**Hand-over note: piezo objective scanner**

The customer builds microscopes for tissue imaging and wafer inspection. They want to focus by moving one objective, not the stage, for image stacks and autofocus. They need a piezo scanner that hangs between the nosepiece and that objective. Volume is 300 a year.

**Fits**
- Nosepiece thread: RMS (ISO 8038). The scanner must clamp at any heading, to clear its neighbours.
- Objectives: M32 × 0.75 or RMS, barrels up to 40 mm across, up to 500 g, upright or inverted.
- A 14 mm light beam must pass.
- Their controller gives −20 to 150 V. Its socket is a D-sub 7W2, with five small contacts and two coaxial ones. The lead is 2 m. Any scanner must work on any controller.

**Performance**
- 400 µm of travel under closed-loop control. Light and heavy objectives must both reach the commanded height.
- First resonance above 150 Hz with a 150 g objective.
- The image may shift sideways by at most 2 µm over the travel.
- Ten million full strokes.
- If power fails, the lens must draw back from the specimen.
- Users knock and push objectives. That must not break the scanner, powered or not.

**Room**
- At most 15 mm added between nosepiece and objective.
- At most 75 × 80 mm in plan, and 38 mm down from the nosepiece face. The cable's strain relief may stand out another 25 mm.
- At most 600 g on the nosepiece, without objective, lead and plug.

**Surroundings**
- Room air. Full travel is wanted anywhere from 10 to 40 °C.
- It works above open wafers, so no grease and no wear dust.
- It is wiped with isopropanol.
- All metal that a user can touch must be earthed.

**Design reasoning**

## What 400 µm and 150 Hz demand

The objective weighs up to 5 N and may pull either way. Resonance is the harder demand. If I hold the moving parts and thread reducer to 0.12 kg, a 150 g objective needs 0.27 kg × (2π × 150)² = 0.24 N/µm at the lens.

A multilayer stack 36 mm long grows 43 µm over the controller's voltage. I therefore need at least 400 / 43 = 9.3 times its growth, plus a margin for elastic losses.

| Choice | Option | Verdict |
|---|---|---|
| Drive | Stack straight on the lens | 400 / 43 × 36 = 335 mm of ceramic: far too long |
| | Upright stacks and a lever | 36 mm of ceramic plus end shoes overfills the 38 mm height |
| | Flat strut in a shallow toggle | Chosen: lies beside the objective |
| Guide | One hinged arm, 42 mm long | Tilts 0.4 / 42 = 9.5 mrad; a focus 45 mm below shifts 0.4 mm |
| | Ball slide | Needs lubricant and wears |
| | Two parallel arms on leaf hinges | Chosen: nothing slides |
| Sensor | Strain gauge on the stack | Misses sag between stack and lens |
| | Capacitor between lens carrier and fixed end | Chosen |

## A strut that is almost level

The strut's pivots lie 42.8 mm apart along the body, and the far one is 3.4 mm higher. As the stacks grow, the near end can only go down. The ideal gain is 42.9 / 3.4 = 12.6, or 543 µm. A rise of 4.6 mm would give just 9.4, with nothing left for losses. I estimate 455 µm of real travel and 0.32 N/µm.

Ceramic must stay compressed. A coil spring of 2.1 mm wire, about 43 N/mm and shortened from 16.5 to 11.2 mm, lifts the moving end with 226 N. The toggle multiplies this to 226 × 12.6 = 2.85 kN. Over two stacks of 10 × 10 mm that is 14 MPa by geometry alone; I estimate 16 MPa in the loaded frame. One stack would carry 28 MPa, more than the 20 MPa I allow. A 500 g lens takes away only 5 × 12.6 = 63 N.

The same spring draws the lens toward the nosepiece when the voltage falls.

## Keeping the image still

Fixed end, arms, moving end and the strut's far shoe are one piece, so no joint between them can creep. The lower arm takes about 78 % of the strut's thrust, because the strut lies near it. Its hinges are 0.46 mm thick and 23.6 mm wide: 0.78 × 2,850 / 10.9 = 204 MPa of pull. The upper hinges are 0.28 mm. With bending I estimate 435 MPa in work, against 1,170 MPa yield.

Each arm's near hinge lies a little below its far one, by 0.4 mm on the lower arm and 0.15 mm on the upper. This cancels the arms' stretch.

## Two rings in 14 mm

The fixed ring sits over the moving one with a 0.5 mm gap. The moving ring's threaded boss rises into a recess in the fixed ring, so 5.5 mm of M32 thread fits while the objective's shoulder stays 12 mm below the nosepiece. A reducer for RMS objectives adds 1 mm.

A loose adapter screws into the nosepiece. Two opposed cone-point screws bear on its 45° cone and pull it onto its seat at any heading.

## Stops, sensor and centring

A 2.5 mm pin in the carrier stands in a 3.1 mm hole in the body: ±0.3 mm, then metal meets metal. The electrodes are 0.5 mm apart at mid travel and 0.2 mm at the upper stop. The 6.5 mm disc gives 0.00885 × 33.2 / 0.5 = 0.59 pF. A guard ring surrounds it, and each electrode has its own coaxial lead.

Stack lengths vary, and the toggle multiplies the error. A lapped shim behind the strut's seat therefore centres each scanner. Two set screws jack the seat during fitting, then back off.

## Making 300 a year

No piece justifies a mould or die at this volume.

| Piece | Material | Process and what it asks |
|---|---|---|
| Body | 17-4PH | Milled and tapped soft, aged, then wire cut: outlines run straight through, hinge roots R0.5 |
| Stack seat | 17-4PH | Sawn, aged, wire cut: one section |
| Bracket | Stainless 303 | Milled from block: round inside corners |
| Carrier | 7075-T6, nickel plated | Milled; thread and shoulder turned together. Steel would be 2.8 times as heavy |
| Reducer, adapter | Brass C360 | Turned: thread reliefs and lead-ins |
| Pilot plug | Stainless 303 | Turned |
| Cable outlet | Stainless 304 | Turned, flange milled; thin barrel to crimp |
| Shim, top cover | 301 sheet | Laser cut; shim ground and lapped |
| Back cover | 6061-T6 | Milled from sheet |
| Electrodes | Alumina, gilt | Flat plates, lapped and scribed |
| Return spring | Spring steel | Coiled, ends ground |
| Terminal board | FR4 | Etched, parts on one side |

Stacks, screws, pins, earth tag, wire, sleeves, D-sub plug and hood are bought. The board in the plug is to hold the calibration memory, so any controller can read it, and a bleed resistor for the stacks; the model still shows it bare.

## Order of assembly

1. Fit the dowels, seat and wired stacks to the body; bond the stacks without load.
2. Press the stop pin into the carrier, nest carrier and bracket, and slide both onto the body. Fit the pilot plug, then the nine screws.
3. Push in the compressed spring.
4. Jack the seat, then lap the shim until the unpowered carrier stands 175 µm above mid travel. Back the screws off and lock them.
5. Fit the cable outlet and bush, then the wired electrodes, with a spacer in their gap, and the earth tag. Thread the wires out and crimp.
6. Fit sleeve, covers and plug. Calibrate, then add clamp screws and reducer and pack the adapter.

## Where it stands against the brief

| Target | Verdict |
|---|---|
| 400 µm closed loop | To be tested; 455 µm estimated open loop |
| 500 g, either way up, at the commanded height | To be tested; about 16 µm of sag; the sensor, 27 mm beside the lens axis, misses the part that comes from tilt, which must be worked out |
| 150 Hz with 150 g | To be tested; 184 Hz estimated, 176 Hz with reducer |
| 2 µm sideways | To be tested; 1.2 µm estimated |
| Ten million strokes | To be tested; first the 435 MPa must be set against the fatigue strength of wire-cut 17-4PH, and the stacks' maker asked for their life in room air |
| Draws back without power | Missed in the top 25 µm of travel, or about 40 µm with a 500 g lens hanging upright: 0 V rests 175 µm above centre, the window ends at 200 µm |
| Survives pushing | To be tested; hinges reach an estimated 840 MPa at the stop under full voltage, and the stacks up to 16 + 526 × 0.32 × 12.6 / 200 = 27 MPa at the upper one: their maker must confirm that for short pushes, or they need a larger section. Sideways knocks are still to be calculated |
| M32, RMS, 40 mm barrel | Met; 0.25 mm clear all round |
| RMS nosepiece, any heading | Met |
| 14 mm beam | Met; 16.5 mm bore |
| 15 mm added | Met; 13.2 mm with reducer at the bottom of travel |
| 75 × 80 × 38 mm | Met; 65 × 72.7 × 33.3 mm at the lower stop |
| Strain relief 25 mm | Met; 20 mm |
| 600 g | To be weighed; about 440 g estimated |
| Full travel, 10 to 40 °C | Missed with a fixed zero |
| No grease or wear dust | Met while scanning; nothing slides |
| Wiping with isopropanol | Met for the outside; open for the gaps, which are not sealed and lead to stacks at 150 V |
| Controller, 2 m lead | Met by the plug and lead; exchange to be tested |
| Earthed metal | To be tested; the earth wire has about 0.17 Ω |

For the lens to draw back from anywhere, its 0 V rest must lie above the window, yet 0 to 150 V moves it only 455 × 150 / 170 = 401 µm. Before release the strut's rise must therefore shrink until those volts move it at least 400 + 2 × 16 = 432 µm, as a 500 g lens sags either way, and the shim be lapped for a higher rest. With the reducer that leaves at best 176 × 401 / 432 = 163 Hz; the resonance and the stresses in stacks and hinges must be estimated again.

Temperature is the main weakness. I estimate 5 µm/K of drift, and the spare travel is 28 µm each way, so a change beyond about 5 K needs a new zero, or beyond (28 − 16) / 5 = 2.4 K with a 500 g lens. Over 30 K the window needs 400 + 150 = 550 µm, which fits between stops 600 µm apart if the shim is set for the middle of that range. Before release the buyer must say whether their controller may take that new zero; a fixed one, with the lens still drawing back, would need at least 550 / 401 = 1.37 times the gain and so bring the resonance down to 184 / 1.37 = 134 Hz at best, short of the 150 Hz asked.

I also accept a shim lapped for every unit. Two more points stay open: the buyer must say whether their image bears a steady tilt of about 0.6 mrad from the preload, and the gaps need a drip collar or soft seal against isopropanol and immersion oil, which isn't in the model yet. At the upper stop the moving end comes within 0.2 mm of the nosepiece face.

The model that follows still has the 3.4 mm rise, and step 4 of the assembly the 175 µm rest.

design.py (build123d, millimetres) builds the pieces and their assembly, and ends with product, the parts list, where each made piece names the folder of its shop programs. Its other words: bodies: what moves as one, the first standing still; joins: how the copies of a body hold; joints: a tree, each at 0 in the pose drawn; stops: copies that meet at the end of a range; springs: their two ends; order: each copy with the way it comes from, and how far; show: about six seconds of the product at work; stands: false if it is held, hung or bolted down; mounted: what a wall, door or bench holds; set: formed after fitting; beside: lies by the product; part_of: the larger machine; limbs: a latch, tab or flap that bends as part of its piece; carries: the load of its use; yearly: how many are made in a year; spec: the ratings, loads, sizes and flows of such a product; harnesses: wires and cables with their ends, holds and runs, cut to length.

FILE: design.py
"""Piezo objective scanner, 400 um. The optical axis is z; the carrier stands at mid travel."""
from math import atan, cos, degrees, sin, sqrt, tan

from build123d import *


# Envelope
HEIGHT, RING_R = 32.5, 25
NEAR, FAR = -40, 25  # y of the moving end and of the cable end
LEG_X, FRONT, BACK = 18.5, 22, 46.2  # x of the legs' faces, and of the body's front and back
BODY_END, MID_X = 18, 34.05
GAP, RELIEF, GUSSET_R = 0.5, 0.3, 11
FLANGE_X = LEG_X + 0.2
# Warmth lifts the stroke by 5 um/K. Stops and sensor span 600 um, so from 10 to 40 C a new zero gives the whole travel.
TRAVEL, STROKE = 0.4, 0.3  # closed loop, and each way to the overload stops

# Rings
RING_LOW, CARRIER_TOP = 18.5, 24.8
FIXED_LOW = CARRIER_TOP + GAP
SEAT_D, SEAT_Z, LIGHT_D = 36, 29, 25
BOSS_D, BOSS_TOP, RECESS_D, RECESS_Z = 35.5, 26.5, 37, 27.3
OBJECTIVE_ROOM, LEG_END = 40.5, 10  # round a barrel of 40
SHOULDER_Z = 21  # 12 under the adapter's shoulder
M32, M32_PITCH = 32, 0.75  # objective thread M32 x 0.75
RMS, RMS_PITCH = 20.32, 0.706  # objective thread RMS, 0.8 in x 36 (ISO 8038)
SKIRT_Y, SKIRT_X, SKIRT_R = 21.3, -12, 5.5  # the bracket's side, beside the moving ring
CLAMP_Z, CLAMP_TIP, CLAMP_L, CLAMP_PITCH = 30.5, 17.4, 6, 0.45
REDUCER_D, REDUCER_FLANGE = 35, 1
ADAPTER_CONE, ADAPTER_TOP_D, ADAPTER_H, ADAPTER_BORE, ADAPTER_PLAY = 4, 29.3, 8.5, 16.5, 0.06
SPANNER_D, SPANNER_DEEP, SPANNER_R, ADAPTER_AT = 1.6, 2, 13, (84, 78, 0)
UNDERCUT_W, UNDERCUT_DEEP, LEAD_IN, BREAK = 1.5, 0.55, 0.5, 0.15  # thread reliefs and chamfers

# Guide: two arms on four leaf hinges, between the fixed end and the output end. Each arm's near hinge lies a little
# under its far one, which cancels the arm's stretch: the image stays in place as it is focused.
OUT_WALL, ARM_Y, FIXED_WALL = -34, -32, 12.5
COVER_T, COVER_LIP, COVER_PLAY, COVER_LIFT = 0.5, 0.8, 0.3, 0.6
BODY_TOP = HEIGHT - COVER_T
BED_Z = BODY_TOP - COVER_LIFT
HINGE_L, SLIT, ROOT_R, WIRE_R = 2.5, 0.4, 0.5, 0.15
LOWER_ARM = (2.4, 0.46, 1, 1.4)  # z of its inner face; thickness of its hinges, and z of the near and far one
UPPER_ARM = (29.6, 0.28, 30.4, 30.55)

# Drive: two 10 x 10 x 36 stacks between hinged shoes are a strut, which rises by RISE toward the fixed end.
# With the arms it forms a toggle: 43 um of stack lowers the carrier by 455 um. Nothing in it slides or rolls.
STACK_W, STACK_L, STACK_PITCH = 10, 36, 11.6
NECK_Z, RISE, NECK_T, NECK_L, SHOE_EDGE = 7.6, 3.4, 0.46, 1.7, 2.3
NECK_Y, PIVOT_Y, PIVOT_Z = ARM_Y + NECK_L / 2, FIXED_WALL - NECK_L / 2, NECK_Z + RISE
SLOPE = atan(RISE / (PIVOT_Y - NECK_Y))
STRUT_L = RISE / sin(SLOPE)
# The strut's seat bears on a lapped shim, which centres the travel: 1 um of it is 11 um of focus.
# The set screws only jack the seat while the shim goes in; their dog points then stand free in its slot.
SET_Z, SET_PITCH, SET_L, SET_SUNK = 8.5, 5, 6, 0.3
FOOT_LOW, FOOT_TOP, FOOT_PLAY, DOG_D, DOG_L = 3.6, 13, 0.1, 2.5, 2
SHIM_W, SHIM_T, SHIM_SLOT = 8.6, 0.5, 2.8
SHIM_SLOT_END = (SET_PITCH + SHIM_SLOT) / 2
CORE_W = BACK - FRONT - 2 * RELIEF

# Return spring, between a finger of the fixed end and the output end's beak. Its 225 N put 16 MPa on the stacks,
# which stay compressed when the carrier is pulled down to its stop.
SPRING_Y, SPRING_Z, SPRING_L, SPRING_FREE, SPRING_D, SPRING_WIRE, SPRING_COILS = -18.8, 16.2, 11.2, 16.5, 14.4, 2.1, 2.5
NOSE_END, NOSE_TOP, RIB_X, RIB_TOP = -26.8, 18.2, 26.5, 19.2
BEAK_END, BEAK_LIP, BEAK_ROOT, BLOCK_Y, BLOCK_TOP = -11, 0.5, 25.5, -10.5, 29.1
POCKET_R, POCKET_X, POCKET_LOW, CHANNEL_Y = 3, 31, 17.2, 4  # the wiring's room, open to the back
LEDGE_W, LEDGE_LOW, LEDGE_Y = 1.5, 30, (-RING_R, 0)  # carry the top cover, beside the upper arm

# Sensor, stop and dowels
TONGUE_END, TONGUE_W, TONGUE_LOW = 31, 10, 21.4
PLATE_X, PLATE_W, PLATE_T, SENSOR_GAP, BOND = 27.3, 9, 1, 0.5, 0.04
PROBE_D, TARGET_D, TRACK_W, TRACK_L, SCRIBE, TAB_W, TAB_L = 6.5, 7.6, 1, 7, 0.15, 4, 6
TAB_Y = (TAB_W - PLATE_W) / 2
SHELF_Z = CARRIER_TOP + 2 * (BOND + PLATE_T) + SENSOR_GAP
PIN_D, PIN_L, PIN_PRESS, PIN_PLAY, PIN_OUT, STOP_OUT, REAM_ROOM = 2.5, 6, 0.01, 0.02, 1.8, 2.5, 0.8
STOP_MOUTH = (-17, 16)  # y, z
STOP, DOWELS = (STOP_MOUTH[0], 16.5), [(-35.5, 2.1), (-34, 29.2)]  # y, z
PLUG_Z, PLUG_D, PLUG_PITCH, PLUG_HOLES, PILOT_D, PILOT_L, PILOT_PLAY = 6.3, 9, 0.75, 2.3, 3, 2, 0.06

# Screws and cable outlet
CARRIER_SCREWS = [(-37.1, 25.8), (-37.1, 6.2), (-29, 16)]  # y, z
CHEESE_SEAT, CHEESE_BORE = 20.5, 4.8
BRACKET_SCREWS = [(MID_X + dx, z) for dx in (-8, 8) for z in (5.5, 17.5, 28.5)]  # x, z
SOCKET_SEAT, SOCKET_BORE = 21.7, 6
COVER_SCREWS = [(-8, 25.5), (21.5, 11.5), (21.5, 23)]  # y, z: one in the body, two in the bracket
M1_6_DEEP, M2_DEEP, M2_5_DEEP, M3_DEEP = 4, 5, 5.5, 6.5
EARTH_X, EARTH_Y, EARTH_Z, EARTH_SLOT = 43.4, 15, 23, 5
TAG_D, TAG_W, TAG_L, TAG_T = 4.4, 2, 6, 0.3
CABLE_Z, CABLE_D, CABLE_HOLE, BUSH_BORE = HEIGHT - 13.2, 2.8, 4, 3
OUTLET_W, OUTLET_H, OUTLET_R, OUTLET_T, OUTLET_SUNK, OUTLET_PLAY = 8.6, 14.6, 2, 1.5, 1, 0.2
COLLAR_D, COLLAR_L, BARREL_D, BARREL_L = 7, 2.7, 5, 12
CRIMP_FROM, CRIMP_D, CRIMP_BORE = 5, 4.7, 3.6  # squeezes the bush's wall by a fifth on the cable
OUTLET_SCREWS = [(-2.2, 5.3), (2.2, -5.3)]  # x, z from the cable
SLEEVE_L, SLEEVE_WALL = 16, 0.6
OUTLET_Y = FAR - OUTLET_SUNK
BACK_T, SINK_D = 1.5, 4.6

# The controller's plug is a D-sub 7W2, shell size A (IEC 60807-3)
LEAD_L = 80  # of the lead's 2 m, only this much is drawn
DSUB_X, DSUB_Y, DSUB_W, DSUB_H, DSUB_BACK, COAX_D = 69, 10, 27.5, 10.7, 4, 0.64
CUP_PITCH, CUP_D, CUP_L, COAX_PITCH, FERRULE_D, FERRULE_L = 2.74, 1.2, 3.5, 13.72, 3.2, 8
HOOD_W, HOOD_L, HOOD_H, HOOD_TAIL, HOOD_WALL = 40, 44, 15, 16, 2
BOARD_W, BOARD_L, BOARD_T = 9, 18, 1.6

CUPS = [(k * CUP_PITCH, side * (BOARD_T + CUP_D) / 2) for side, row in ((1, (0.5, -0.5)), (-1, (1, 0, -1))) for k in row]  # y, z
FERRULES = [(side * COAX_PITCH / 2, 0) for side in (1, -1)]
SET_SCREWS = [(MID_X + side * SET_PITCH / 2, SET_Z) for side in (-1, 1)]


def strut(along, across, *radius):
    """A place on the strut, from its middle, as (y, z)."""
    return ((NECK_Y + PIVOT_Y) / 2 + along * cos(SLOPE) - across * sin(SLOPE),
            NECK_Z + RISE / 2 + along * sin(SLOPE) + across * cos(SLOPE), *radius)


def over_strut(y, gap=SLIT):
    return y, NECK_Z + (y - NECK_Y) * tan(SLOPE) + STACK_W / 2 + gap


def in_plug(x, y=0, z=0):
    return [DSUB_X - y, DSUB_Y + x, HOOD_H / 2 + z]


def shoe(end):
    """The strut's near (-1) or far (1) shoe on its neck, from the neck's lower root round to its upper one."""
    def side(way):
        neck, edge = way * NECK_T / 2, way * STACK_W / 2
        root = end * (FIXED_WALL - ARM_Y) / 2 / cos(SLOPE) + neck * tan(SLOPE)
        return [strut(root, neck, ROOT_R), strut(end * (STRUT_L - NECK_L) / 2, neck, ROOT_R),
                strut(end * (STACK_L / 2 + SHOE_EDGE), edge), strut(end * (STACK_L / 2 + BOND), edge)]
    return side(-1) + side(1)[::-1]


def notches(arm, way, to):
    """The near and far notch that thin an arm to its hinges from above (1) or below (-1), each open at z = to."""
    _, t, *heights = arm
    return [[(y, to), (y, z + way * t / 2, ROOT_R), (y + HINGE_L, z + way * t / 2, ROOT_R), (y + HINGE_L, to)]
            for y, z in zip((ARM_Y, FIXED_WALL - HINGE_L), heights)]


def arm_side(arm, way):
    return sum(notches(arm, way, arm[0]), [])[1:-1]


def wire_cut(corners):
    """Corners (y, z, radius); those that name no radius get the wire's."""
    return [(*corner, WIRE_R)[:3] for corner in corners]


# The wire-cut outlines
SPRING_TOP, GROOVE = SPRING_Z + SPRING_L, [SPRING_Y + side * (SPRING_D / 2 + WIRE_R) for side in (-1, 1)]
DRIVE_ROOM = [
    *arm_side(LOWER_ARM, 1), *shoe(1), over_strut(FIXED_WALL),
    over_strut(NOSE_END + GAP, SLIT + STROKE), (NOSE_END + GAP, RIB_TOP), (BLOCK_Y, RIB_TOP, ROOT_R),  # finger
    (BLOCK_Y, BLOCK_TOP), (FIXED_WALL, BLOCK_TOP), *arm_side(UPPER_ARM, -1)[::-1],
    (ARM_Y, BLOCK_TOP), (BEAK_END, BLOCK_TOP), (BEAK_END, SPRING_TOP - BEAK_LIP), (GROOVE[1], SPRING_TOP - BEAK_LIP),  # beak
    (GROOVE[1], SPRING_TOP), (GROOVE[0], SPRING_TOP), (GROOVE[0], SPRING_TOP - BEAK_LIP), (OUT_WALL, BEAK_ROOT, 2),
    (ARM_Y, NOSE_TOP, 2), (NOSE_END, NOSE_TOP), over_strut(NOSE_END), (ARM_Y, FOOT_TOP + FOOT_PLAY),  # nose
    (OUT_WALL, FOOT_TOP + FOOT_PLAY), (OUT_WALL, FOOT_LOW), (ARM_Y, FOOT_LOW)]
SENSOR_ROOM = [(side * (TONGUE_W / 2 + GAP), z) for side, z in
               ((-1, TONGUE_LOW - GAP), (1, TONGUE_LOW - GAP), (1, SHELF_Z), (-1, SHELF_Z))]
WINDOWS = [wire_cut(outline) for outline in
           (DRIVE_ROOM, SENSOR_ROOM, *notches(LOWER_ARM, -1, -1), *notches(UPPER_ARM, 1, HEIGHT + 1))]
SEAT = wire_cut([(OUT_WALL + SHIM_T, FOOT_LOW), (ARM_Y, FOOT_LOW), *shoe(-1), (ARM_Y, FOOT_TOP), (OUT_WALL + SHIM_T, FOOT_TOP)])
# The top cover lies on the fixed end, and stands clear of all that moves
COVER_BED = [(NEAR + COVER_LIP, HEIGHT + 1), (NEAR + COVER_LIP, BED_Z), (FIXED_WALL, BED_Z), (FIXED_WALL, BODY_TOP),
             (BODY_END + 1, BODY_TOP), (BODY_END + 1, HEIGHT + 1)]
LEDGE = [(LEDGE_Y[0], BODY_TOP), (LEDGE_Y[1], BODY_TOP), (LEDGE_Y[1], LEDGE_LOW), (LEDGE_Y[0], LEDGE_LOW)]
# Pockets in the body's back, as x of the floor, two y and two z: for the spring, the wiring and the stacks' leads
POCKETS = [(RIB_X, (ARM_Y, GROOVE[1] + POCKET_R), (SPRING_Z, SPRING_Z + 7)),
           (POCKET_X, (-TONGUE_W / 2 - GAP, FIXED_WALL), (POCKET_LOW, SHELF_Z - RELIEF)),
           (POCKET_X, (CHANNEL_Y - 3.5, CHANNEL_Y + 3.5), (PIVOT_Z, TONGUE_LOW))]

UP = (Align.CENTER, Align.CENTER, Align.MIN)
DOWN = (Align.CENTER, Align.CENTER, Align.MAX)
# Where a piece's z points
TO_FAR, TO_NEAR, TO_FRONT, TO_BACK, OVER = (-90, 0, 0), (90, 0, 0), (0, -90, 0), (0, 90, 0), (180, 0, 0)
UP_STRUT = (degrees(SLOPE) - 90, 0, 0)
ALONG_Y = (0, 0, 90)  # where its x points


def block(xs, ys, zs):
    """A box between two x, two y and two z."""
    size = [b - a for a, b in (xs, ys, zs)]
    return Solid.make_box(*size, Plane((xs[0], ys[0], zs[0])))


def turned(profile):
    """A solid of revolution about z, from (r, z) corners."""
    with BuildPart() as part:
        with BuildSketch(Plane.XZ):
            Polygon(*dict.fromkeys(profile), align=None)
        revolve(axis=Axis.Z)
    return part.part


def mouth(d, z):
    """The lead-in of an objective's thread, which opens downward at z."""
    return turned([(0, z), (d / 2 + BREAK, z), (d / 2, z + BREAK), (0, z + BREAK)])


def outline(corners):
    """A face from corners with their radii."""
    with BuildSketch() as sketch:
        with BuildLine():
            FilletPolyline([c[:2] for c in corners], radius=[c[2] for c in corners], close=True)
        make_face()
    return sketch.sketch


def under_rings():
    """The room under both rings, which blends into their legs."""
    with BuildPart() as part:
        add(block((-RING_R - 1, LEG_X), (NEAR - 1, FAR + 1), (-1, RING_LOW)))
        fillet(part.edges().filter_by(Axis.Y).group_by(Axis.X)[-1].sort_by(Axis.Z)[-1], GUSSET_R)
    return part.part


def make_body():
    with BuildPart() as part:
        add(block((FRONT + RELIEF, BACK - RELIEF), (NEAR, BODY_END), (0, HEIGHT)))
        add(block((FRONT, BACK), (FIXED_WALL, BODY_END), (0, HEIGHT)))
        add(block((MID_X, BACK), (BLOCK_Y, BODY_END), (POCKET_LOW, HEIGHT)))  # bed of the back cover
        add(block((FRONT, MID_X), (NEAR, ARM_Y), (0, HEIGHT)))  # pad for the carrier
        add(block((FRONT, MID_X), (NEAR, NOSE_END), (FOOT_LOW, HEIGHT)))
        for x in (FRONT, BACK):  # room for the ledges
            add(block((x - LEDGE_W - RELIEF, x + LEDGE_W + RELIEF), (ARM_Y, FIXED_WALL), (BLOCK_TOP, HEIGHT)), mode=Mode.SUBTRACT)
        for x, ys, zs in POCKETS:
            with BuildSketch(Plane.YZ.offset(x)), Locations((ys[0], zs[0])):
                RectangleRounded(ys[1] - ys[0], zs[1] - zs[0], POCKET_R, align=Align.MIN)
            extrude(amount=BACK - x, mode=Mode.SUBTRACT)
        for places, d, depth in ((CARRIER_SCREWS, 2.5, M2_5_DEEP), (DOWELS, PIN_D, PIN_L - PIN_OUT + REAM_ROOM),
                                 ([STOP], PIN_D + 2 * STROKE, STOP_OUT + REAM_ROOM)):
            with Locations(*[Location((FRONT, y, z), TO_FRONT) for y, z in places]):
                Hole(d / 2, depth)
        add(block((EARTH_X, BACK), (FIXED_WALL - 1, BODY_END), (EARTH_Z - EARTH_SLOT / 2, EARTH_Z + EARTH_SLOT / 2)),
            mode=Mode.SUBTRACT)
        with Locations(Location((EARTH_X, EARTH_Y, EARTH_Z), TO_BACK), Location((BACK, *COVER_SCREWS[0]), TO_BACK)):
            Hole(2 / 2, M2_DEEP)
        with Locations(*[Location((x, BODY_END, z), TO_FAR) for x, z in BRACKET_SCREWS]):
            Hole(3 / 2, M3_DEEP)
        with Locations(*[Location((x, NEAR, z), TO_NEAR) for x, z in SET_SCREWS]):
            Hole(4 / 2, SET_L + 1)
        for z, d, depth in ((PLUG_Z, PILOT_D, PILOT_L + REAM_ROOM), (CABLE_Z, CABLE_HOLE, M3_DEEP + POCKET_R)):
            with Locations(Location((MID_X, BODY_END, z), TO_FAR)):
                Hole(d / 2, depth)
        with BuildSketch(Plane.YZ):
            add([outline(window) for window in WINDOWS])
            Polygon(*COVER_BED, align=None)
        extrude(amount=BACK, dir=(1, 0, 0), mode=Mode.SUBTRACT)
    return part.part


def make_bracket():
    with BuildPart() as part:
        with BuildSketch():
            with BuildLine():
                Polyline((0, -RING_R), (FRONT - RELIEF, -RING_R), (FRONT - RELIEF, FIXED_WALL), (FRONT, FIXED_WALL),
                         (FRONT, BODY_END), (BACK, BODY_END), (BACK, FAR), (0, FAR))
                CenterArc((0, 0), RING_R, 90, 180)
            make_face()
        extrude(amount=HEIGHT)
        with BuildSketch() as room:  # for the carrier
            Polygon((-RING_R, -RING_R), (FRONT, -RING_R), (FRONT, LEG_END + GAP), (LEG_X, LEG_END + GAP),
                    (LEG_X, SKIRT_Y), (SKIRT_X, SKIRT_Y), (SKIRT_X, FAR), (-RING_R, FAR), align=None)
            fillet(room.vertices().sort_by_distance((LEG_X, SKIRT_Y))[0], SKIRT_R)
        extrude(amount=FIXED_LOW, mode=Mode.SUBTRACT)
        add(under_rings(), mode=Mode.SUBTRACT)
        Cylinder(RECESS_D / 2, RECESS_Z, align=UP, mode=Mode.SUBTRACT)
        with Locations((0, 0, HEIGHT)):
            CounterBoreHole(LIGHT_D / 2, SEAT_D / 2, HEIGHT - SEAT_Z)
        with Locations(Location((0, 0, CLAMP_Z), TO_FAR)):
            Hole(2.5 / 2)
        with Locations(*[Location((x, FAR, z), TO_FAR) for x, z in BRACKET_SCREWS]):
            CounterBoreHole(3.4 / 2, SOCKET_BORE / 2, FAR - SOCKET_SEAT)
        for z, d in ((PLUG_Z, PLUG_D), (CABLE_Z, CABLE_HOLE)):
            with Locations(Location((MID_X, FAR, z), TO_FAR)):
                Hole(d / 2)
        with BuildSketch(Location((MID_X, OUTLET_Y, CABLE_Z), TO_FAR)):
            RectangleRounded(OUTLET_W + 2 * OUTLET_PLAY, OUTLET_H + 2 * OUTLET_PLAY, OUTLET_R + OUTLET_PLAY)
        extrude(amount=OUTLET_SUNK, mode=Mode.SUBTRACT)
        with Locations(*[Location((MID_X + x, OUTLET_Y, CABLE_Z + z), TO_FAR) for x, z in OUTLET_SCREWS]):
            Hole(1.6 / 2, M1_6_DEEP)
        add(block((FRONT - RELIEF, FRONT + LEDGE_W), LEDGE_Y, (LEDGE_LOW, BODY_TOP)))
        with Locations(*[Location((BACK, y, z), TO_BACK) for y, z in COVER_SCREWS[1:]]):
            Hole(2 / 2, M2_DEEP)
    return part.part


def make_carrier():
    with BuildPart() as part:
        with BuildSketch() as plan:
            flat, notch = SKIRT_Y - GAP, LEG_X - GAP
            corner = (-sqrt(RING_R**2 - flat**2), flat)
            with BuildLine():
                Polyline((0, -RING_R), (FLANGE_X, -RING_R), (FLANGE_X, NEAR), (FRONT, NEAR), (FRONT, LEG_END),
                         (notch, LEG_END), (notch, flat), corner)
                ThreePointArc(corner, (-RING_R, 0), (0, -RING_R))
            make_face()
            fillet(plan.vertices().sort_by_distance((notch, flat))[0], SKIRT_R - GAP)
        extrude(amount=CARRIER_TOP)
        add(block((FLANGE_X, FRONT), (NEAR, -RING_R - GAP), (0, HEIGHT)))  # flange
        add(block((FRONT, TONGUE_END), (-TONGUE_W / 2, TONGUE_W / 2), (TONGUE_LOW, CARRIER_TOP)))
        Cylinder(BOSS_D / 2, BOSS_TOP, align=UP)
        add(under_rings(), mode=Mode.SUBTRACT)
        with Locations(Rot(*OVER)):
            CounterBoreHole(M32 / 2, OBJECTIVE_ROOM / 2, SHOULDER_Z)
        with Locations(*[Location((LEG_X - GUSSET_R, y, z), TO_FRONT) for y, z in CARRIER_SCREWS]):
            CounterBoreHole(2.9 / 2, CHEESE_BORE / 2, CHEESE_SEAT - LEG_X + GUSSET_R)
        add(mouth(M32, SHOULDER_Z), mode=Mode.SUBTRACT)
        with Locations(*[Location((FRONT, y, z), TO_BACK) for y, z in DOWELS]):
            Hole((PIN_D + PIN_PLAY) / 2, PIN_OUT + REAM_ROOM)
        with Locations(Location((FRONT, *STOP), TO_BACK)):
            Hole((PIN_D - PIN_PRESS) / 2, PIN_L)
        with BuildSketch(Location((FRONT + STOP_OUT - PIN_L, *STOP_MOUTH), TO_FRONT)):
            Circle(CHEESE_BORE / 2)
        extrude(amount=GUSSET_R, mode=Mode.SUBTRACT)
    return part.part


def make_reducer():
    """M32 outside, RMS inside; z = 0 is the face that bears on the carrier's shoulder."""
    r, bore, top = M32 / 2, RMS / 2, BOSS_TOP - SHOULDER_Z
    with BuildPart() as part:
        add(turned([(bore, -REDUCER_FLANGE), (REDUCER_D / 2, -REDUCER_FLANGE), (REDUCER_D / 2, 0),
                    (r - UNDERCUT_DEEP, 0), (r - UNDERCUT_DEEP, UNDERCUT_W), (r, UNDERCUT_W),
                    (r, top - LEAD_IN), (r - LEAD_IN, top), (bore, top)]))
        add(mouth(RMS, -REDUCER_FLANGE), mode=Mode.SUBTRACT)
        with Locations(Location((0, 0, -REDUCER_FLANGE), OVER)), PolarLocations(SPANNER_R, 2):
            Hole(SPANNER_D / 2, SPANNER_DEEP)
    return part.part


def make_adapter():
    # Supplied loose: an RMS nose for the nosepiece, on a cone for the clamp screws
    r, nose = (SEAT_D - ADAPTER_PLAY) / 2, RMS / 2
    land = ADAPTER_CONE - (r - ADAPTER_TOP_D / 2)
    with BuildPart() as part:
        add(turned([(ADAPTER_BORE / 2, 0), (r - BREAK, 0), (r, BREAK), (r, land), (ADAPTER_TOP_D / 2, ADAPTER_CONE),
                    (nose - UNDERCUT_DEEP, ADAPTER_CONE), (nose - UNDERCUT_DEEP, ADAPTER_CONE + UNDERCUT_W),
                    (nose, ADAPTER_CONE + UNDERCUT_W), (nose, ADAPTER_H - LEAD_IN), (nose - LEAD_IN, ADAPTER_H),
                    (ADAPTER_BORE / 2, ADAPTER_H)]))
        with Locations(Rot(*OVER)), PolarLocations(SPANNER_R, 2):
            Hole(SPANNER_D / 2, SPANNER_DEEP)
    return part.part


def make_plug():
    """M9 x 0.75; its pilot, below z = 0, sets the bracket's height on the body."""
    r, pilot, top = PLUG_D / 2, (PILOT_D - PILOT_PLAY) / 2, FAR - BODY_END
    with BuildPart() as part:
        add(turned([(0, -PILOT_L), (pilot - LEAD_IN, -PILOT_L), (pilot, LEAD_IN - PILOT_L), (pilot, 0), (r - LEAD_IN, 0),
                    (r, LEAD_IN), (r, top), (0, top)]))
        with Locations((0, 0, top)), PolarLocations(PLUG_HOLES, 2):
            Hole(SPANNER_D / 2, SPANNER_DEEP)
    return part.part


def make_seat():
    """The strut's near shoe and neck, on a foot that stands on a step of the output end."""
    with BuildPart() as part:
        with BuildSketch(Plane.YZ):
            add(outline(SEAT))
        extrude(amount=CORE_W / 2, both=True)
    return part.part


def make_shim():
    """A fork, which slides in from the back until the end of its slot is at the set screws."""
    with BuildPart() as part:
        with BuildSketch():
            Rectangle(CORE_W, SHIM_W)
            with Locations((SHIM_SLOT_END - CORE_W / 2, 0)):
                SlotOverall(CORE_W, SHIM_SLOT, mode=Mode.SUBTRACT)
        extrude(amount=SHIM_T)
    return part.part


def make_spring():
    with BuildPart() as part:
        Cylinder(SPRING_D / 2, SPRING_L, align=UP)
        Hole(SPRING_D / 2 - SPRING_WIRE)
    return part.part


def crimped(start, before, after):
    """A tube on the cable, which the crimp closes from one pair of diameters (outside, bore) to another."""
    outside, bore = [[(a / 2, start), (a / 2, CRIMP_FROM - 1), (b / 2, CRIMP_FROM), (b / 2, BARREL_L)]
                     for a, b in zip(before, after)]
    return turned(outside + bore[::-1])


def make_outlet(end=(CRIMP_D, CRIMP_BORE)):
    with BuildPart() as part:
        with BuildSketch():
            RectangleRounded(OUTLET_W, OUTLET_H, OUTLET_R)
        extrude(amount=OUTLET_T)
        Cylinder(COLLAR_D / 2, COLLAR_L, align=UP)
        Hole(CABLE_HOLE / 2)
        add(crimped(0, (BARREL_D, CABLE_HOLE), end))
        with Locations(*[(x, -z) for x, z in OUTLET_SCREWS]):
            Hole(1.8 / 2)
    return part.part


def plate(width, length, thickness):
    with BuildPart() as part:
        Box(width, length, thickness, align=UP)
    return part.part


def electrode(d):
    """A scribed line parts the gilt face into a disc and its guard ring. Both run out on the tab, where the coax is soldered."""
    with BuildPart() as part:
        with BuildSketch():
            Rectangle(PLATE_W, PLATE_W)
            with Locations(((PLATE_W + TAB_L) / 2, TAB_Y)):
                Rectangle(TAB_L, TAB_W)
        extrude(amount=PLATE_T)
        with BuildSketch(Plane.XY.offset(PLATE_T)):
            for grow, mode in ((SCRIBE, Mode.ADD), (0, Mode.SUBTRACT)):
                Circle(d / 2 + grow, mode=mode)
                with Locations((TRACK_L / 2, TAB_Y)):
                    Rectangle(TRACK_L + 2 * grow, TRACK_W + 2 * grow, mode=mode)
        extrude(amount=-SCRIBE, mode=Mode.SUBTRACT)
    return part.part


def make_target():
    return electrode(TARGET_D)


def make_probe():
    return electrode(PROBE_D)


def make_board():
    return plate(BOARD_L, BOARD_W, BOARD_T)


TOP_W, TOP_L = BACK - FRONT - COVER_PLAY, BODY_END - NEAR - COVER_LIP - 2 * COVER_PLAY


def make_top_cover():
    return plate(TOP_W, TOP_L, COVER_T)


def make_back_cover():
    with BuildPart() as part:
        add(block((BACK, BACK + BACK_T), (NEAR, FAR), (0, HEIGHT)))
        add(block((BACK - LEDGE_W, BACK), LEDGE_Y, (LEDGE_LOW, BODY_TOP)))
        with Locations(*[Location((BACK + BACK_T, y, z), TO_BACK) for y, z in COVER_SCREWS]):
            CounterSinkHole(2.4 / 2, SINK_D / 2, counter_sink_angle=90)
    return part.part


# Bought parts
def make_stack():
    return plate(STACK_W, STACK_W, STACK_L)


def make_dsub():
    """Its flange is at x = 0; five solder cups and two coaxial ferrules point to +x."""
    with BuildPart() as part:
        with BuildSketch(Plane.YZ):
            RectangleRounded(39.2, 12.5, 1)
            with GridLocations(33.3, 0, 2, 1):
                Circle(3.05 / 2, mode=Mode.SUBTRACT)
        extrude(amount=-0.8)
        with BuildSketch(Plane.YZ) as shell:
            Trapezoid(27, 9.2, 80)
            fillet(shell.vertices(), 3)
            offset(amount=-0.4, mode=Mode.SUBTRACT)
        extrude(amount=-6.8)
        with BuildSketch(Plane.YZ):
            Rectangle(DSUB_W, DSUB_H)
        extrude(amount=DSUB_BACK)
        for places, d, length in ((CUPS, CUP_D, CUP_L), (FERRULES, FERRULE_D, FERRULE_L)):
            with BuildSketch(Plane.YZ.offset(-6)), Locations(*places):
                Circle(d / 2)
            extrude(amount=6 + DSUB_BACK + length)
    return part.part


def make_hood():
    def plan(front, tail, length):
        side = [(0, front / 2), (HOOD_L / 3, front / 2), (length, tail / 2)]
        return side + [(x, -y) for x, y in side[::-1]]

    with BuildPart() as part:
        for corners, height, mode in ((plan(HOOD_W, HOOD_TAIL, HOOD_L), HOOD_H, Mode.ADD),
                                      (plan(DSUB_W, HOOD_TAIL - 2 * HOOD_WALL, HOOD_L - HOOD_WALL), DSUB_H, Mode.SUBTRACT)):
            with BuildSketch():
                Polygon(*corners[::-1], align=None)
            extrude(amount=height / 2, both=True, mode=mode)
        with Locations(Rot(*TO_BACK)):
            Hole(CABLE_D / 2)
    return part.part


def make_sleeve():
    step = BARREL_L - CRIMP_FROM
    wide, slim = CRIMP_D / 2, CABLE_D / 2
    return turned([(wide, 0), (wide + SLEEVE_WALL, 0), (wide + SLEEVE_WALL, step + 0.5), (slim + SLEEVE_WALL, step + 1.5),
                   (slim + SLEEVE_WALL, SLEEVE_L), (slim, SLEEVE_L), (slim, step), (wide, step)])


def make_bush():
    return crimped(0, (CABLE_HOLE, BUSH_BORE), (CRIMP_BORE, CABLE_D))


def make_tag():
    with BuildPart() as part:
        with BuildSketch():
            Circle(TAG_D / 2)
            Rectangle(TAG_W, TAG_L, align=(Align.CENTER, Align.MAX))
        extrude(amount=TAG_T)
        Hole(2.2 / 2)
    return part.part


def make_pin():
    with BuildPart() as part:
        Cylinder(PIN_D / 2, PIN_L, align=UP)
        chamfer(part.edges().filter_by(GeomType.CIRCLE), 0.3)
    return part.part


def socket_screw(profile, top, key, deep):
    with BuildPart() as part:
        add(turned(profile))
        with BuildSketch(Plane.XY.offset(top)):
            RegularPolygon(key / 2, 6, major_radius=False)
        extrude(amount=-deep, mode=Mode.SUBTRACT)
    return part.part


def make_cap_screw(d, length, head, key):
    return socket_screw([(0, -length), (d / 2, -length), (d / 2, 0), (head / 2, 0), (head / 2, 0.9 * d),
                         (head / 2 - 0.1 * d, d), (0, d)], d, key, 0.55 * d)


def make_cover_screw():
    return socket_screw([(0, -5), (1, -5), (1, -1.24), (2.24, 0), (0, 0)], 0, 1.3, 0.8)


def make_set_screw(d, length, tip, dog, key):
    return socket_screw([(0, -length), (tip / 2, -length), (tip / 2, dog - length), (d / 2, dog + (d - tip) / 2 - length),
                         (d / 2, -0.1 * d), (0.4 * d, 0), (0, 0)], 0, key, 2.3)


def make_cheese_screw():
    with BuildPart() as part:
        Cylinder(4.5 / 2, 1.8, align=UP)
        fillet(part.edges().sort_by(Axis.Z)[-1], 0.5)
        Cylinder(2.5 / 2, 5, align=DOWN)
        for plane in (Plane.XZ, Plane.YZ):
            with BuildSketch(plane):
                Polygon((-1.35, 1.8), (-0.5, 0.5), (0.5, 0.5), (1.35, 1.8), align=None)
            extrude(amount=0.3, both=True, mode=Mode.SUBTRACT)
    return part.part


if __name__ == "__main__":
    carrier_screw, bracket_screw, outlet_screw = make_cheese_screw(), make_cap_screw(3, 8, 5.5, 2.5), make_cap_screw(1.6, 4, 3, 1.5)
    set_screw, clamp_screw = make_set_screw(4, SET_L, DOG_D, DOG_L, 2), make_set_screw(2.5, CLAMP_L, 0.5, 0, 1.3)
    stack, pin, cover_screw = make_stack(), make_pin(), make_cover_screw()
    assembly = Compound(children=[
        make_body(),  # Body-1
        make_bracket(),  # Bracket-1
        make_carrier(),  # Carrier-1
        Location((0, 0, SHOULDER_Z)) * make_reducer(),  # Reducer-1
        *[Location((MID_X + k * STACK_PITCH / 2, *strut(-STACK_L / 2, 0)), UP_STRUT) * stack for k in (-1, 1)],  # Piezo stack
        Location((MID_X, 0, 0)) * make_seat(),  # Stack seat-1
        Location((MID_X, OUT_WALL, SET_Z), TO_FAR) * make_shim(),  # Shim-1
        Location((MID_X, SPRING_Y, SPRING_Z)) * make_spring(),  # Return spring-1
        Location((MID_X, BODY_END, PLUG_Z), TO_FAR) * make_plug(),  # Pilot plug-1
        Location((PLATE_X, 0, CARRIER_TOP + BOND)) * make_target(),  # Target electrode-1
        Location((PLATE_X, 0, SHELF_Z - BOND), OVER) * make_probe(),  # Probe electrode-1
        Location((FRONT + STOP_OUT, *STOP), TO_FRONT) * pin,  # Stop pin-1
        *[Location((FRONT - PIN_OUT, y, z), TO_BACK) * pin for y, z in DOWELS],  # Carrier dowel
        Location((EARTH_X, EARTH_Y, EARTH_Z), TO_BACK) * make_tag(),  # Earth tag-1
        Location((EARTH_X + TAG_T, EARTH_Y, EARTH_Z), TO_BACK) * make_cap_screw(2, 3, 3.8, 1.5),  # Earth screw-1
        Location((BACK - TOP_W / 2, BODY_END - COVER_PLAY - TOP_L / 2, BODY_TOP)) * make_top_cover(),  # Top cover-1
        make_back_cover(),  # Back cover-1
        Location((MID_X, OUTLET_Y, CABLE_Z), TO_FAR) * make_outlet(),  # Cable outlet-1
        Location((MID_X, OUTLET_Y, CABLE_Z), TO_FAR) * make_bush(),  # Cable bush-1
        Location((MID_X, OUTLET_Y + CRIMP_FROM, CABLE_Z), TO_FAR) * make_sleeve(),  # Cable sleeve-1
        Location(in_plug(0), ALONG_Y) * make_dsub(),  # Controller plug-1
        Location(in_plug(0), ALONG_Y) * make_hood(),  # Plug hood-1
        Location(in_plug(DSUB_BACK + BOARD_L / 2, 0, -BOARD_T / 2), ALONG_Y) * make_board(),  # Terminal board-1
        Location(ADAPTER_AT) * make_adapter(),  # Nosepiece adapter-1
        *[Location((CHEESE_SEAT, y, z), TO_FRONT) * carrier_screw for y, z in CARRIER_SCREWS],  # Carrier screw
        *[Location((x, SOCKET_SEAT, z), TO_FAR) * bracket_screw for x, z in BRACKET_SCREWS],  # Bracket screw
        *[Location((BACK + BACK_T - (SINK_D - 4.48) / 2, y, z), TO_BACK) * cover_screw for y, z in COVER_SCREWS],  # Cover screw
        *[Location((x, NEAR + SET_SUNK, z), TO_NEAR) * set_screw for x, z in SET_SCREWS],  # Set screw, thread lock
        *[Rot(Z=a) * Location((0, CLAMP_TIP + CLAMP_L, CLAMP_Z), TO_FAR) * clamp_screw for a in (0, 180)],  # Clamp screw
        *[Location((MID_X + x, OUTLET_Y + OUTLET_T, CABLE_Z + z), TO_FAR) * outlet_screw for x, z in OUTLET_SCREWS],  # Outlet screw
    ])


def copies(name, count):
    return [f"{name}-{k + 1}" for k in range(count)]


def thread(male, d, pitch, start, end):
    return {"male": male, "d": d, "pitch": pitch, "from": start, "to": end}


def screwed(name, on, at, axis, pitch, turns_out, turns_in):
    return {"name": name, "type": "screw", "on": on, "moves": name, "at": at, "axis": axis, "pitch": pitch,
            "range": [-360 * turns_out, 360 * turns_in], "comes_out": True}


def swing(y, z, tip):
    """About a far hinge, as far as the stroke takes the near one at y = tip."""
    angle = degrees(STROKE / (y - tip))
    return {"at": [MID_X, y, z], "axis": [-1, 0, 0], "range": [-angle, angle]}


def slide(y, z):
    return {"type": "slide", "at": [MID_X, y, z], "axis": [0, 0, 1], "range": [-STROKE, STROKE]}


def limb(name, ys, zs, motion, carried=()):
    return {"name": name, "of": "Body-1", "box": list(zip((FRONT - 1, BACK), ys, zs)), **motion, "with": carried}


# The guide arms, and the output end with its beak, are one piece with the fixed end; they and the strut have one freedom
ARM_SPAN, PARTING_Y, PARTING_Z = (ARM_Y + HINGE_L / 2, FIXED_WALL - HINGE_L / 2), NOSE_END + GAP / 2, BLOCK_TOP + SLIT / 2
LIMBS = [limb("lower arm", ARM_SPAN, (-1, LOWER_ARM[0] + SLIT / 2), swing(ARM_SPAN[1], LOWER_ARM[3], ARM_SPAN[0])),
         limb("upper arm", ARM_SPAN, (PARTING_Z, HEIGHT), swing(ARM_SPAN[1], UPPER_ARM[3], ARM_SPAN[0])),
         limb("beak", (PARTING_Y, BEAK_END + GAP / 2), (BEAK_ROOT, PARTING_Z), slide(PARTING_Y, SPRING_TOP)),
         limb("focus", (NEAR - 1, PARTING_Y), (-1, HEIGHT + 1), slide(NECK_Y, NECK_Z),
              ["Carrier-1", "Target electrode-1", "Stop pin-1", "Shim-1", *copies("Carrier dowel", 2),
               *copies("Carrier screw", 3), *copies("Set screw, thread lock", 2)])]
STRUT = {"name": "strut", "type": "hinge", "on": "frame", "moves": "strut", "flexes": "Body-1", **swing(PIVOT_Y, PIVOT_Z, NECK_Y)}


def focus(z, seconds):
    return {"move": {part["name"]: part["range"][1] * z / STROKE for part in (*LIMBS, STRUT)}, "seconds": seconds}


def solder(on, at, out):
    return {"on": on, "by": "solder", "at": at, "out": out}


def stack_leads(copy, side):
    return {**solder(copy, [MID_X + side * 2, *over_strut(CHANNEL_Y, 0)], [0, 0, 1]), "row": [0, 1, 0], "pitch": 3, "after": copy}


def on_tab(copy, side):
    """Where the coax leaves the probe's (1) or the target's (-1) tab, along which its screen is soldered and potted."""
    z = (CARRIER_TOP + SHELF_Z + side * (SENSOR_GAP - COAX_D)) / 2
    return solder(copy, [PLATE_X + PLATE_W / 2 + TAB_L - 1, -side * TAB_Y, z], [1, 0, 0])


# Two coaxial leads run unbroken from the plug's coaxial contacts to the electrodes: the core to the disc, the screen to
# its guard ring. In the same jacket lie the stacks' twisted pairs and the earth wire, which has 0.17 ohm over 2 m.
LOOP_X = BACK - 3
HARNESSES = [{
    "name": "Controller lead", "after": "Earth screw-1",
    "ends": {"A1": solder("Controller plug-1", in_plug(DSUB_BACK + FERRULE_L, *FERRULES[0]), [0, 1, 0]),
             "A2": solder("Controller plug-1", in_plug(DSUB_BACK + FERRULE_L, *FERRULES[1]), [0, 1, 0]),
             "shell": solder("Controller plug-1", in_plug(DSUB_BACK, 0, 1 - DSUB_H / 2), [0, 1, 0]),
             "board": {"board": "Terminal board-1", "ref": "J3", "out": [0, 1, 1]},
             "probe": on_tab("Probe electrode-1", 1), "target": on_tab("Target electrode-1", -1),
             "earth": solder("Earth tag-1", [EARTH_X, EARTH_Y - TAG_L + 0.5, EARTH_Z], [-1, 0, 0]),
             "front": stack_leads("Piezo stack-1", -1), "back": stack_leads("Piezo stack-2", 1)},
    "holds": {"split": {"at": in_plug(HOOD_L - 7), "along": [0, 1, 0]},
              "hood": {"by": "Plug hood-1", "at": in_plug(HOOD_L - 1), "along": [0, 1, 0]},
              "crimp": {"by": "Cable bush-1", "at": [MID_X, OUTLET_Y + 8, CABLE_Z], "along": [0, -1, 0]},
              "fork": {"at": [MID_X, FIXED_WALL, CABLE_Z], "along": [0, -1, 0]}},
    "runs": [["A1", 26, "split"], ["A2", 26, "split"], ["shell", 33, "split"], ["board", 18, "split"],
             {"via": ["split", 6, "hood", LEAD_L, "crimp", 19.5, "fork"], "cover": "sleeve"},
             ["fork", 23, [LOOP_X, CHANNEL_Y, TONGUE_LOW], "probe"],
             ["fork", 25, [LOOP_X, 0, TONGUE_LOW], "target"],
             ["fork", 11, "earth"], ["fork", 11, "front"], ["fork", 11, "back"]],
    "cables": [{"kind": "coax", "d": COAX_D, "from": "A1", "to": "probe"},
               {"kind": "coax", "d": COAX_D, "from": "A2", "to": "target"}],
    "wires": [["PE", "shell.1", "earth.1", "AWG24 green-yellow PTFE"],
              ["RETURN", "board.1", "front.1", "AWG32 black PTFE", 0.2], ["RETURN", "board.2", "back.1", "AWG32 black PTFE", 0.2],
              ["DRIVE", "board.3", "front.2", "AWG32 red PTFE", 0.2], ["DRIVE", "board.4", "back.2", "AWG32 red PTFE", 0.2]]}]

product = {
    "name": "Piezo objective scanner, 400 um",
    "yearly": 300,
    "pieces": {
        "Body": {"folder": "body", "material": "stainless steel 17-4PH", "finish": "stainless steel"},
        "Bracket": {"folder": "bracket", "material": "stainless steel 303", "finish": "stainless steel",
                    "threads": [thread(False, PLUG_D, PLUG_PITCH, [MID_X, FAR, PLUG_Z], [MID_X, BODY_END, PLUG_Z])]},
        "Carrier": {"folder": "carrier", "material": "aluminium 7075-T6", "finish": "nickel",
                    "threads": [thread(False, M32, M32_PITCH, [0, 0, SHOULDER_Z], [0, 0, BOSS_TOP])]},
        "Reducer": {"folder": "reducer", "material": "brass C360", "finish": "brass",
                    "threads": [thread(True, M32, M32_PITCH, [0, 0, UNDERCUT_W], [0, 0, BOSS_TOP - SHOULDER_Z])]},
        "Nosepiece adapter": {"folder": "adapter", "material": "brass C360", "finish": "brass"},
        "Pilot plug": {"folder": "plug", "material": "stainless steel 303", "finish": "blackened steel",  # with thread lock
                       "threads": [thread(True, PLUG_D, PLUG_PITCH, [0, 0, 0], [0, 0, FAR - BODY_END])]},
        "Stack seat": {"folder": "seat", "material": "stainless steel 17-4PH", "finish": "stainless steel"},
        "Shim": {"folder": "shim", "material": "stainless spring steel 301", "finish": "stainless steel"},
        "Return spring": {"folder": "spring", "material": "spring steel", "finish": "blackened steel"},
        "Target electrode": {"folder": "target", "material": "ceramic Al2O3", "finish": "gold"},
        "Probe electrode": {"folder": "probe", "material": "ceramic Al2O3", "finish": "gold"},
        "Terminal board": {"folder": "board", "material": "FR4", "finish": "green plastic"},
        "Top cover": {"folder": "top_cover", "material": "stainless spring steel 301", "finish": "stainless steel"},
        "Back cover": {"folder": "back_cover", "material": "aluminium 6061-T6", "finish": "aluminium"},
        "Cable outlet": {"folder": "outlet", "material": "stainless steel 304", "finish": "stainless steel", "set": True},
        "Piezo stack": {"bought": "multilayer piezo stack 10 x 10 x 36 with solder tabs, -20 to 150 V, 43 um, 100 N/um, 13 uF",
                        "material": "ceramic PZT", "finish": "dark green paint", "grams": 28},
        "Controller plug": {"bought": "D-sub 7W2 plug, 300 V, with solder cups and two coaxial contacts", "material": "steel",
                            "finish": "tin", "grams": 12},
        "Plug hood": {"bought": "split metal D-sub hood, size A, with cable clamp and jack screws", "material": "zinc",
                      "finish": "nickel", "grams": 35},
        "Cable sleeve": {"bought": "adhesive-lined heat-shrink sleeve 6/2 x 16", "material": "rubber", "finish": "black rubber", "grams": 0.2},
        "Cable bush": {"bought": "silicone sleeve 3 x 4 x 12", "material": "silicone", "finish": "white plastic", "grams": 0.15},
        "Stop pin": {"bought": "ISO2338 2.5x6"},
        "Carrier dowel": {"bought": "ISO2338 2.5x6"},
        "Earth tag": {"bought": "toothed solder tag M2, tinned", "material": "phosphor bronze", "finish": "tin", "grams": 0.05},
        "Earth screw": {"bought": "ISO4762 M2x3", "finish": "stainless steel"},
        "Carrier screw": {"bought": "cross recess cheese head screw ISO 7048 M2.5 x 5, A4-80, with thread lock",
                          "material": "stainless steel 316", "finish": "stainless steel", "grams": 0.4,
                          "threads": [thread(True, 2.5, 0.45, [0, 0, 0], [0, 0, -5])]},
        "Bracket screw": {"bought": "ISO4762 M3x8", "finish": "stainless steel"},
        "Cover screw": {"bought": "ISO10642 M2x5", "finish": "stainless steel"},
        "Outlet screw": {"bought": "ISO4762 M1.6x4", "finish": "stainless steel"},
        "Set screw, thread lock": {"bought": "dog point set screw ISO 4028 M4 x 6, 45H, with thread lock", "material": "steel", "grams": 0.4,
                                   "finish": "blackened steel", "threads": [thread(True, 4, 0.7, [0, 0, 0], [0, 0, DOG_L - SET_L])]},
        "Clamp screw": {"bought": "cone point set screw ISO 4027 M2.5 x 6, with nylon locking patch", "material": "stainless steel 304",
                        "finish": "stainless steel", "grams": 0.2, "threads": [thread(True, 2.5, CLAMP_PITCH, [0, 0, 0], [0, 0, 1 - CLAMP_L])]},
    },
    "bodies": {"frame": ["Bracket-1"], "far clamp": ["Clamp screw-1"], "near clamp": ["Clamp screw-2"], "reducer": ["Reducer-1"],
               "strut": [*copies("Piezo stack", 2), "Stack seat-1"]},
    # The clamp screws clear the adapter's rim at -480 degrees and meet its cone at 0
    "joints": [screwed("far clamp", "frame", [0, RING_R, CLAMP_Z], [0, -1, 0], CLAMP_PITCH, 15, 1),
               screwed("near clamp", "frame", [0, -RING_R, CLAMP_Z], [0, 1, 0], CLAMP_PITCH, 15, 1),
               screwed("reducer", "focus", [0, 0, SHOULDER_Z], [0, 0, 1], M32_PITCH, 8, 0), STRUT],
    # Epoxy; under the top cover it is silver-filled, and earths it
    "joins": [*[[stack, shoe, "glue"] for stack in copies("Piezo stack", 2) for shoe in ("Stack seat-1", "Body-1")],
              ["Probe electrode-1", "Body-1", "glue"], ["Target electrode-1", "Carrier-1", "glue"],
              ["Stop pin-1", "Carrier-1", "press"],
              ["Top cover-1", "Body-1", "glue"], ["Top cover-1", "Bracket-1", "glue"],
              ["Cable sleeve-1", "Cable outlet-1", "glue"], ["Cable outlet-1", "Cable bush-1", "crimp"],
              ["Terminal board-1", "Controller plug-1", "solder"], ["Plug hood-1", "Controller plug-1", "clamp"]],
    "limbs": LIMBS,
    "springs": [{"copy": "Return spring-1", "from": ["frame", [MID_X, SPRING_Y, SPRING_Z]], "to": ["focus", [MID_X, SPRING_Y, SPRING_TOP]]}],
    "stops": [{"joint": "focus", "at": at, "between": ["Stop pin-1", "Body-1"]} for at in (-STROKE, STROKE)],
    "order": [
        {"put": ["Body-1"]},
        {"put": copies("Carrier dowel", 2), "from": [-1, 0, 0], "travel": 10},
        {"put": ["Stack seat-1"], "from": [1, 0, 0], "travel": 30},
        # The stacks go in wired and sleeved. They are bonded to both shoes without load, which evens out their lengths.
        {"put": ["Piezo stack-1"], "from": [1, 0, 0], "travel": 30},
        {"put": ["Piezo stack-2"], "from": [1, 0, 0], "travel": 20},
        {"group": "rings", "steps": [{"put": ["Carrier-1"]},
                                     {"put": ["Stop pin-1"], "from": [-1, 0, 0], "travel": 55},  # flush with its counterbore's floor
                                     {"put": ["Bracket-1"], "from": [0, 0, 1], "travel": 40}]},
        {"put": ["@rings"], "from": [-1, 0, 0], "travel": 35},
        {"put": ["Pilot plug-1"], "from": [0, 1, 0], "travel": 15},
        {"put": copies("Bracket screw", 6), "from": [0, 1, 0], "travel": 15},
        {"put": copies("Carrier screw", 3), "from": [-1, 0, 0], "travel": 55},
        {"put": ["Return spring-1"], "from": [1, 0, 0], "travel": 25},  # pushed in from a clamp; epoxy fixes its end coils
        # A dial gauge on the carrier tells how far to lap the shim. Only then are the set screws backed off and locked.
        {"put": copies("Set screw, thread lock", 2), "from": [0, -1, 0], "travel": 12},
        {"put": ["Shim-1"], "from": [1, 0, 0], "travel": 30},
        {"put": ["Cable outlet-1"], "from": [0, 1, 0], "travel": 10},
        {"put": ["Cable bush-1"], "from": [0, 1, 0], "travel": 16},
        {"put": copies("Outlet screw", 2), "from": [0, 1, 0], "travel": 20},
        # Electrodes and tag also get their wires on the bench, so nothing is soldered in the scanner.
        # The electrodes go in as a pair, with a spacer in their gap until the epoxy has set.
        # All wires are then threaded out; the jacket is drawn over them, and the outlet crimped.
        {"put": ["Target electrode-1", "Probe electrode-1"], "from": [1, 0, 0], "travel": 30},
        {"put": ["Earth tag-1"], "from": [1, 0, 0], "travel": 8},
        {"put": ["Earth screw-1"], "from": [1, 0, 0], "travel": 10},
        {"put": ["Cable sleeve-1"], "from": [0, 1, 0], "travel": 15},
        {"put": ["Back cover-1"], "from": [1, 0, 0], "travel": 10},
        {"put": copies("Cover screw", 3), "from": [1, 0, 0], "travel": 10},
        {"put": ["Top cover-1"], "from": [0, 0, 1], "travel": 10},
        {"put": ["Controller plug-1"], "from": [0, 0, 1], "travel": 20},
        {"put": ["Terminal board-1"], "from": [0, 1, 0], "travel": 15},
        {"put": ["Plug hood-1"], "from": [0, 1, 0], "travel": 30},
        {"put": ["Clamp screw-1"], "from": [0, 1, 0], "travel": 12},
        {"put": ["Clamp screw-2"], "from": [0, -1, 0], "travel": 12},
        {"put": ["Reducer-1"], "from": [0, 0, -1], "travel": 30},
        {"put": ["Nosepiece adapter-1"], "from": [0, 0, 1], "travel": 35},
    ],
    "harnesses": HARNESSES,
    "show": [focus(TRAVEL / 2, 1), *[focus(TRAVEL * (2 - k) / 4, 0.8) for k in range(1, 5)], focus(TRAVEL / 2, 1), focus(0, 0.8)],
    "spec": {"size": [None, None, HEIGHT], "volts": 150, "watts": 0.5, "range_c": [10, 40],
             "work": [{"drive": "focus", "by": "motor", "out": "focus", "travel": TRAVEL, "newtons": 5, "rated": 146}],
             "mates": [["Carrier-1", "M32x0.75"], ["Reducer-1", "RMS 0.8-36"], ["Nosepiece adapter-1", "RMS 0.8-36"]]},
    "carries": [{"on": ["Reducer-1"], "newtons": 5}],
    "stands": False, "mounted": ["Bracket-1"], "part_of": "microscope", "beside": ["Nosepiece adapter-1"],
}
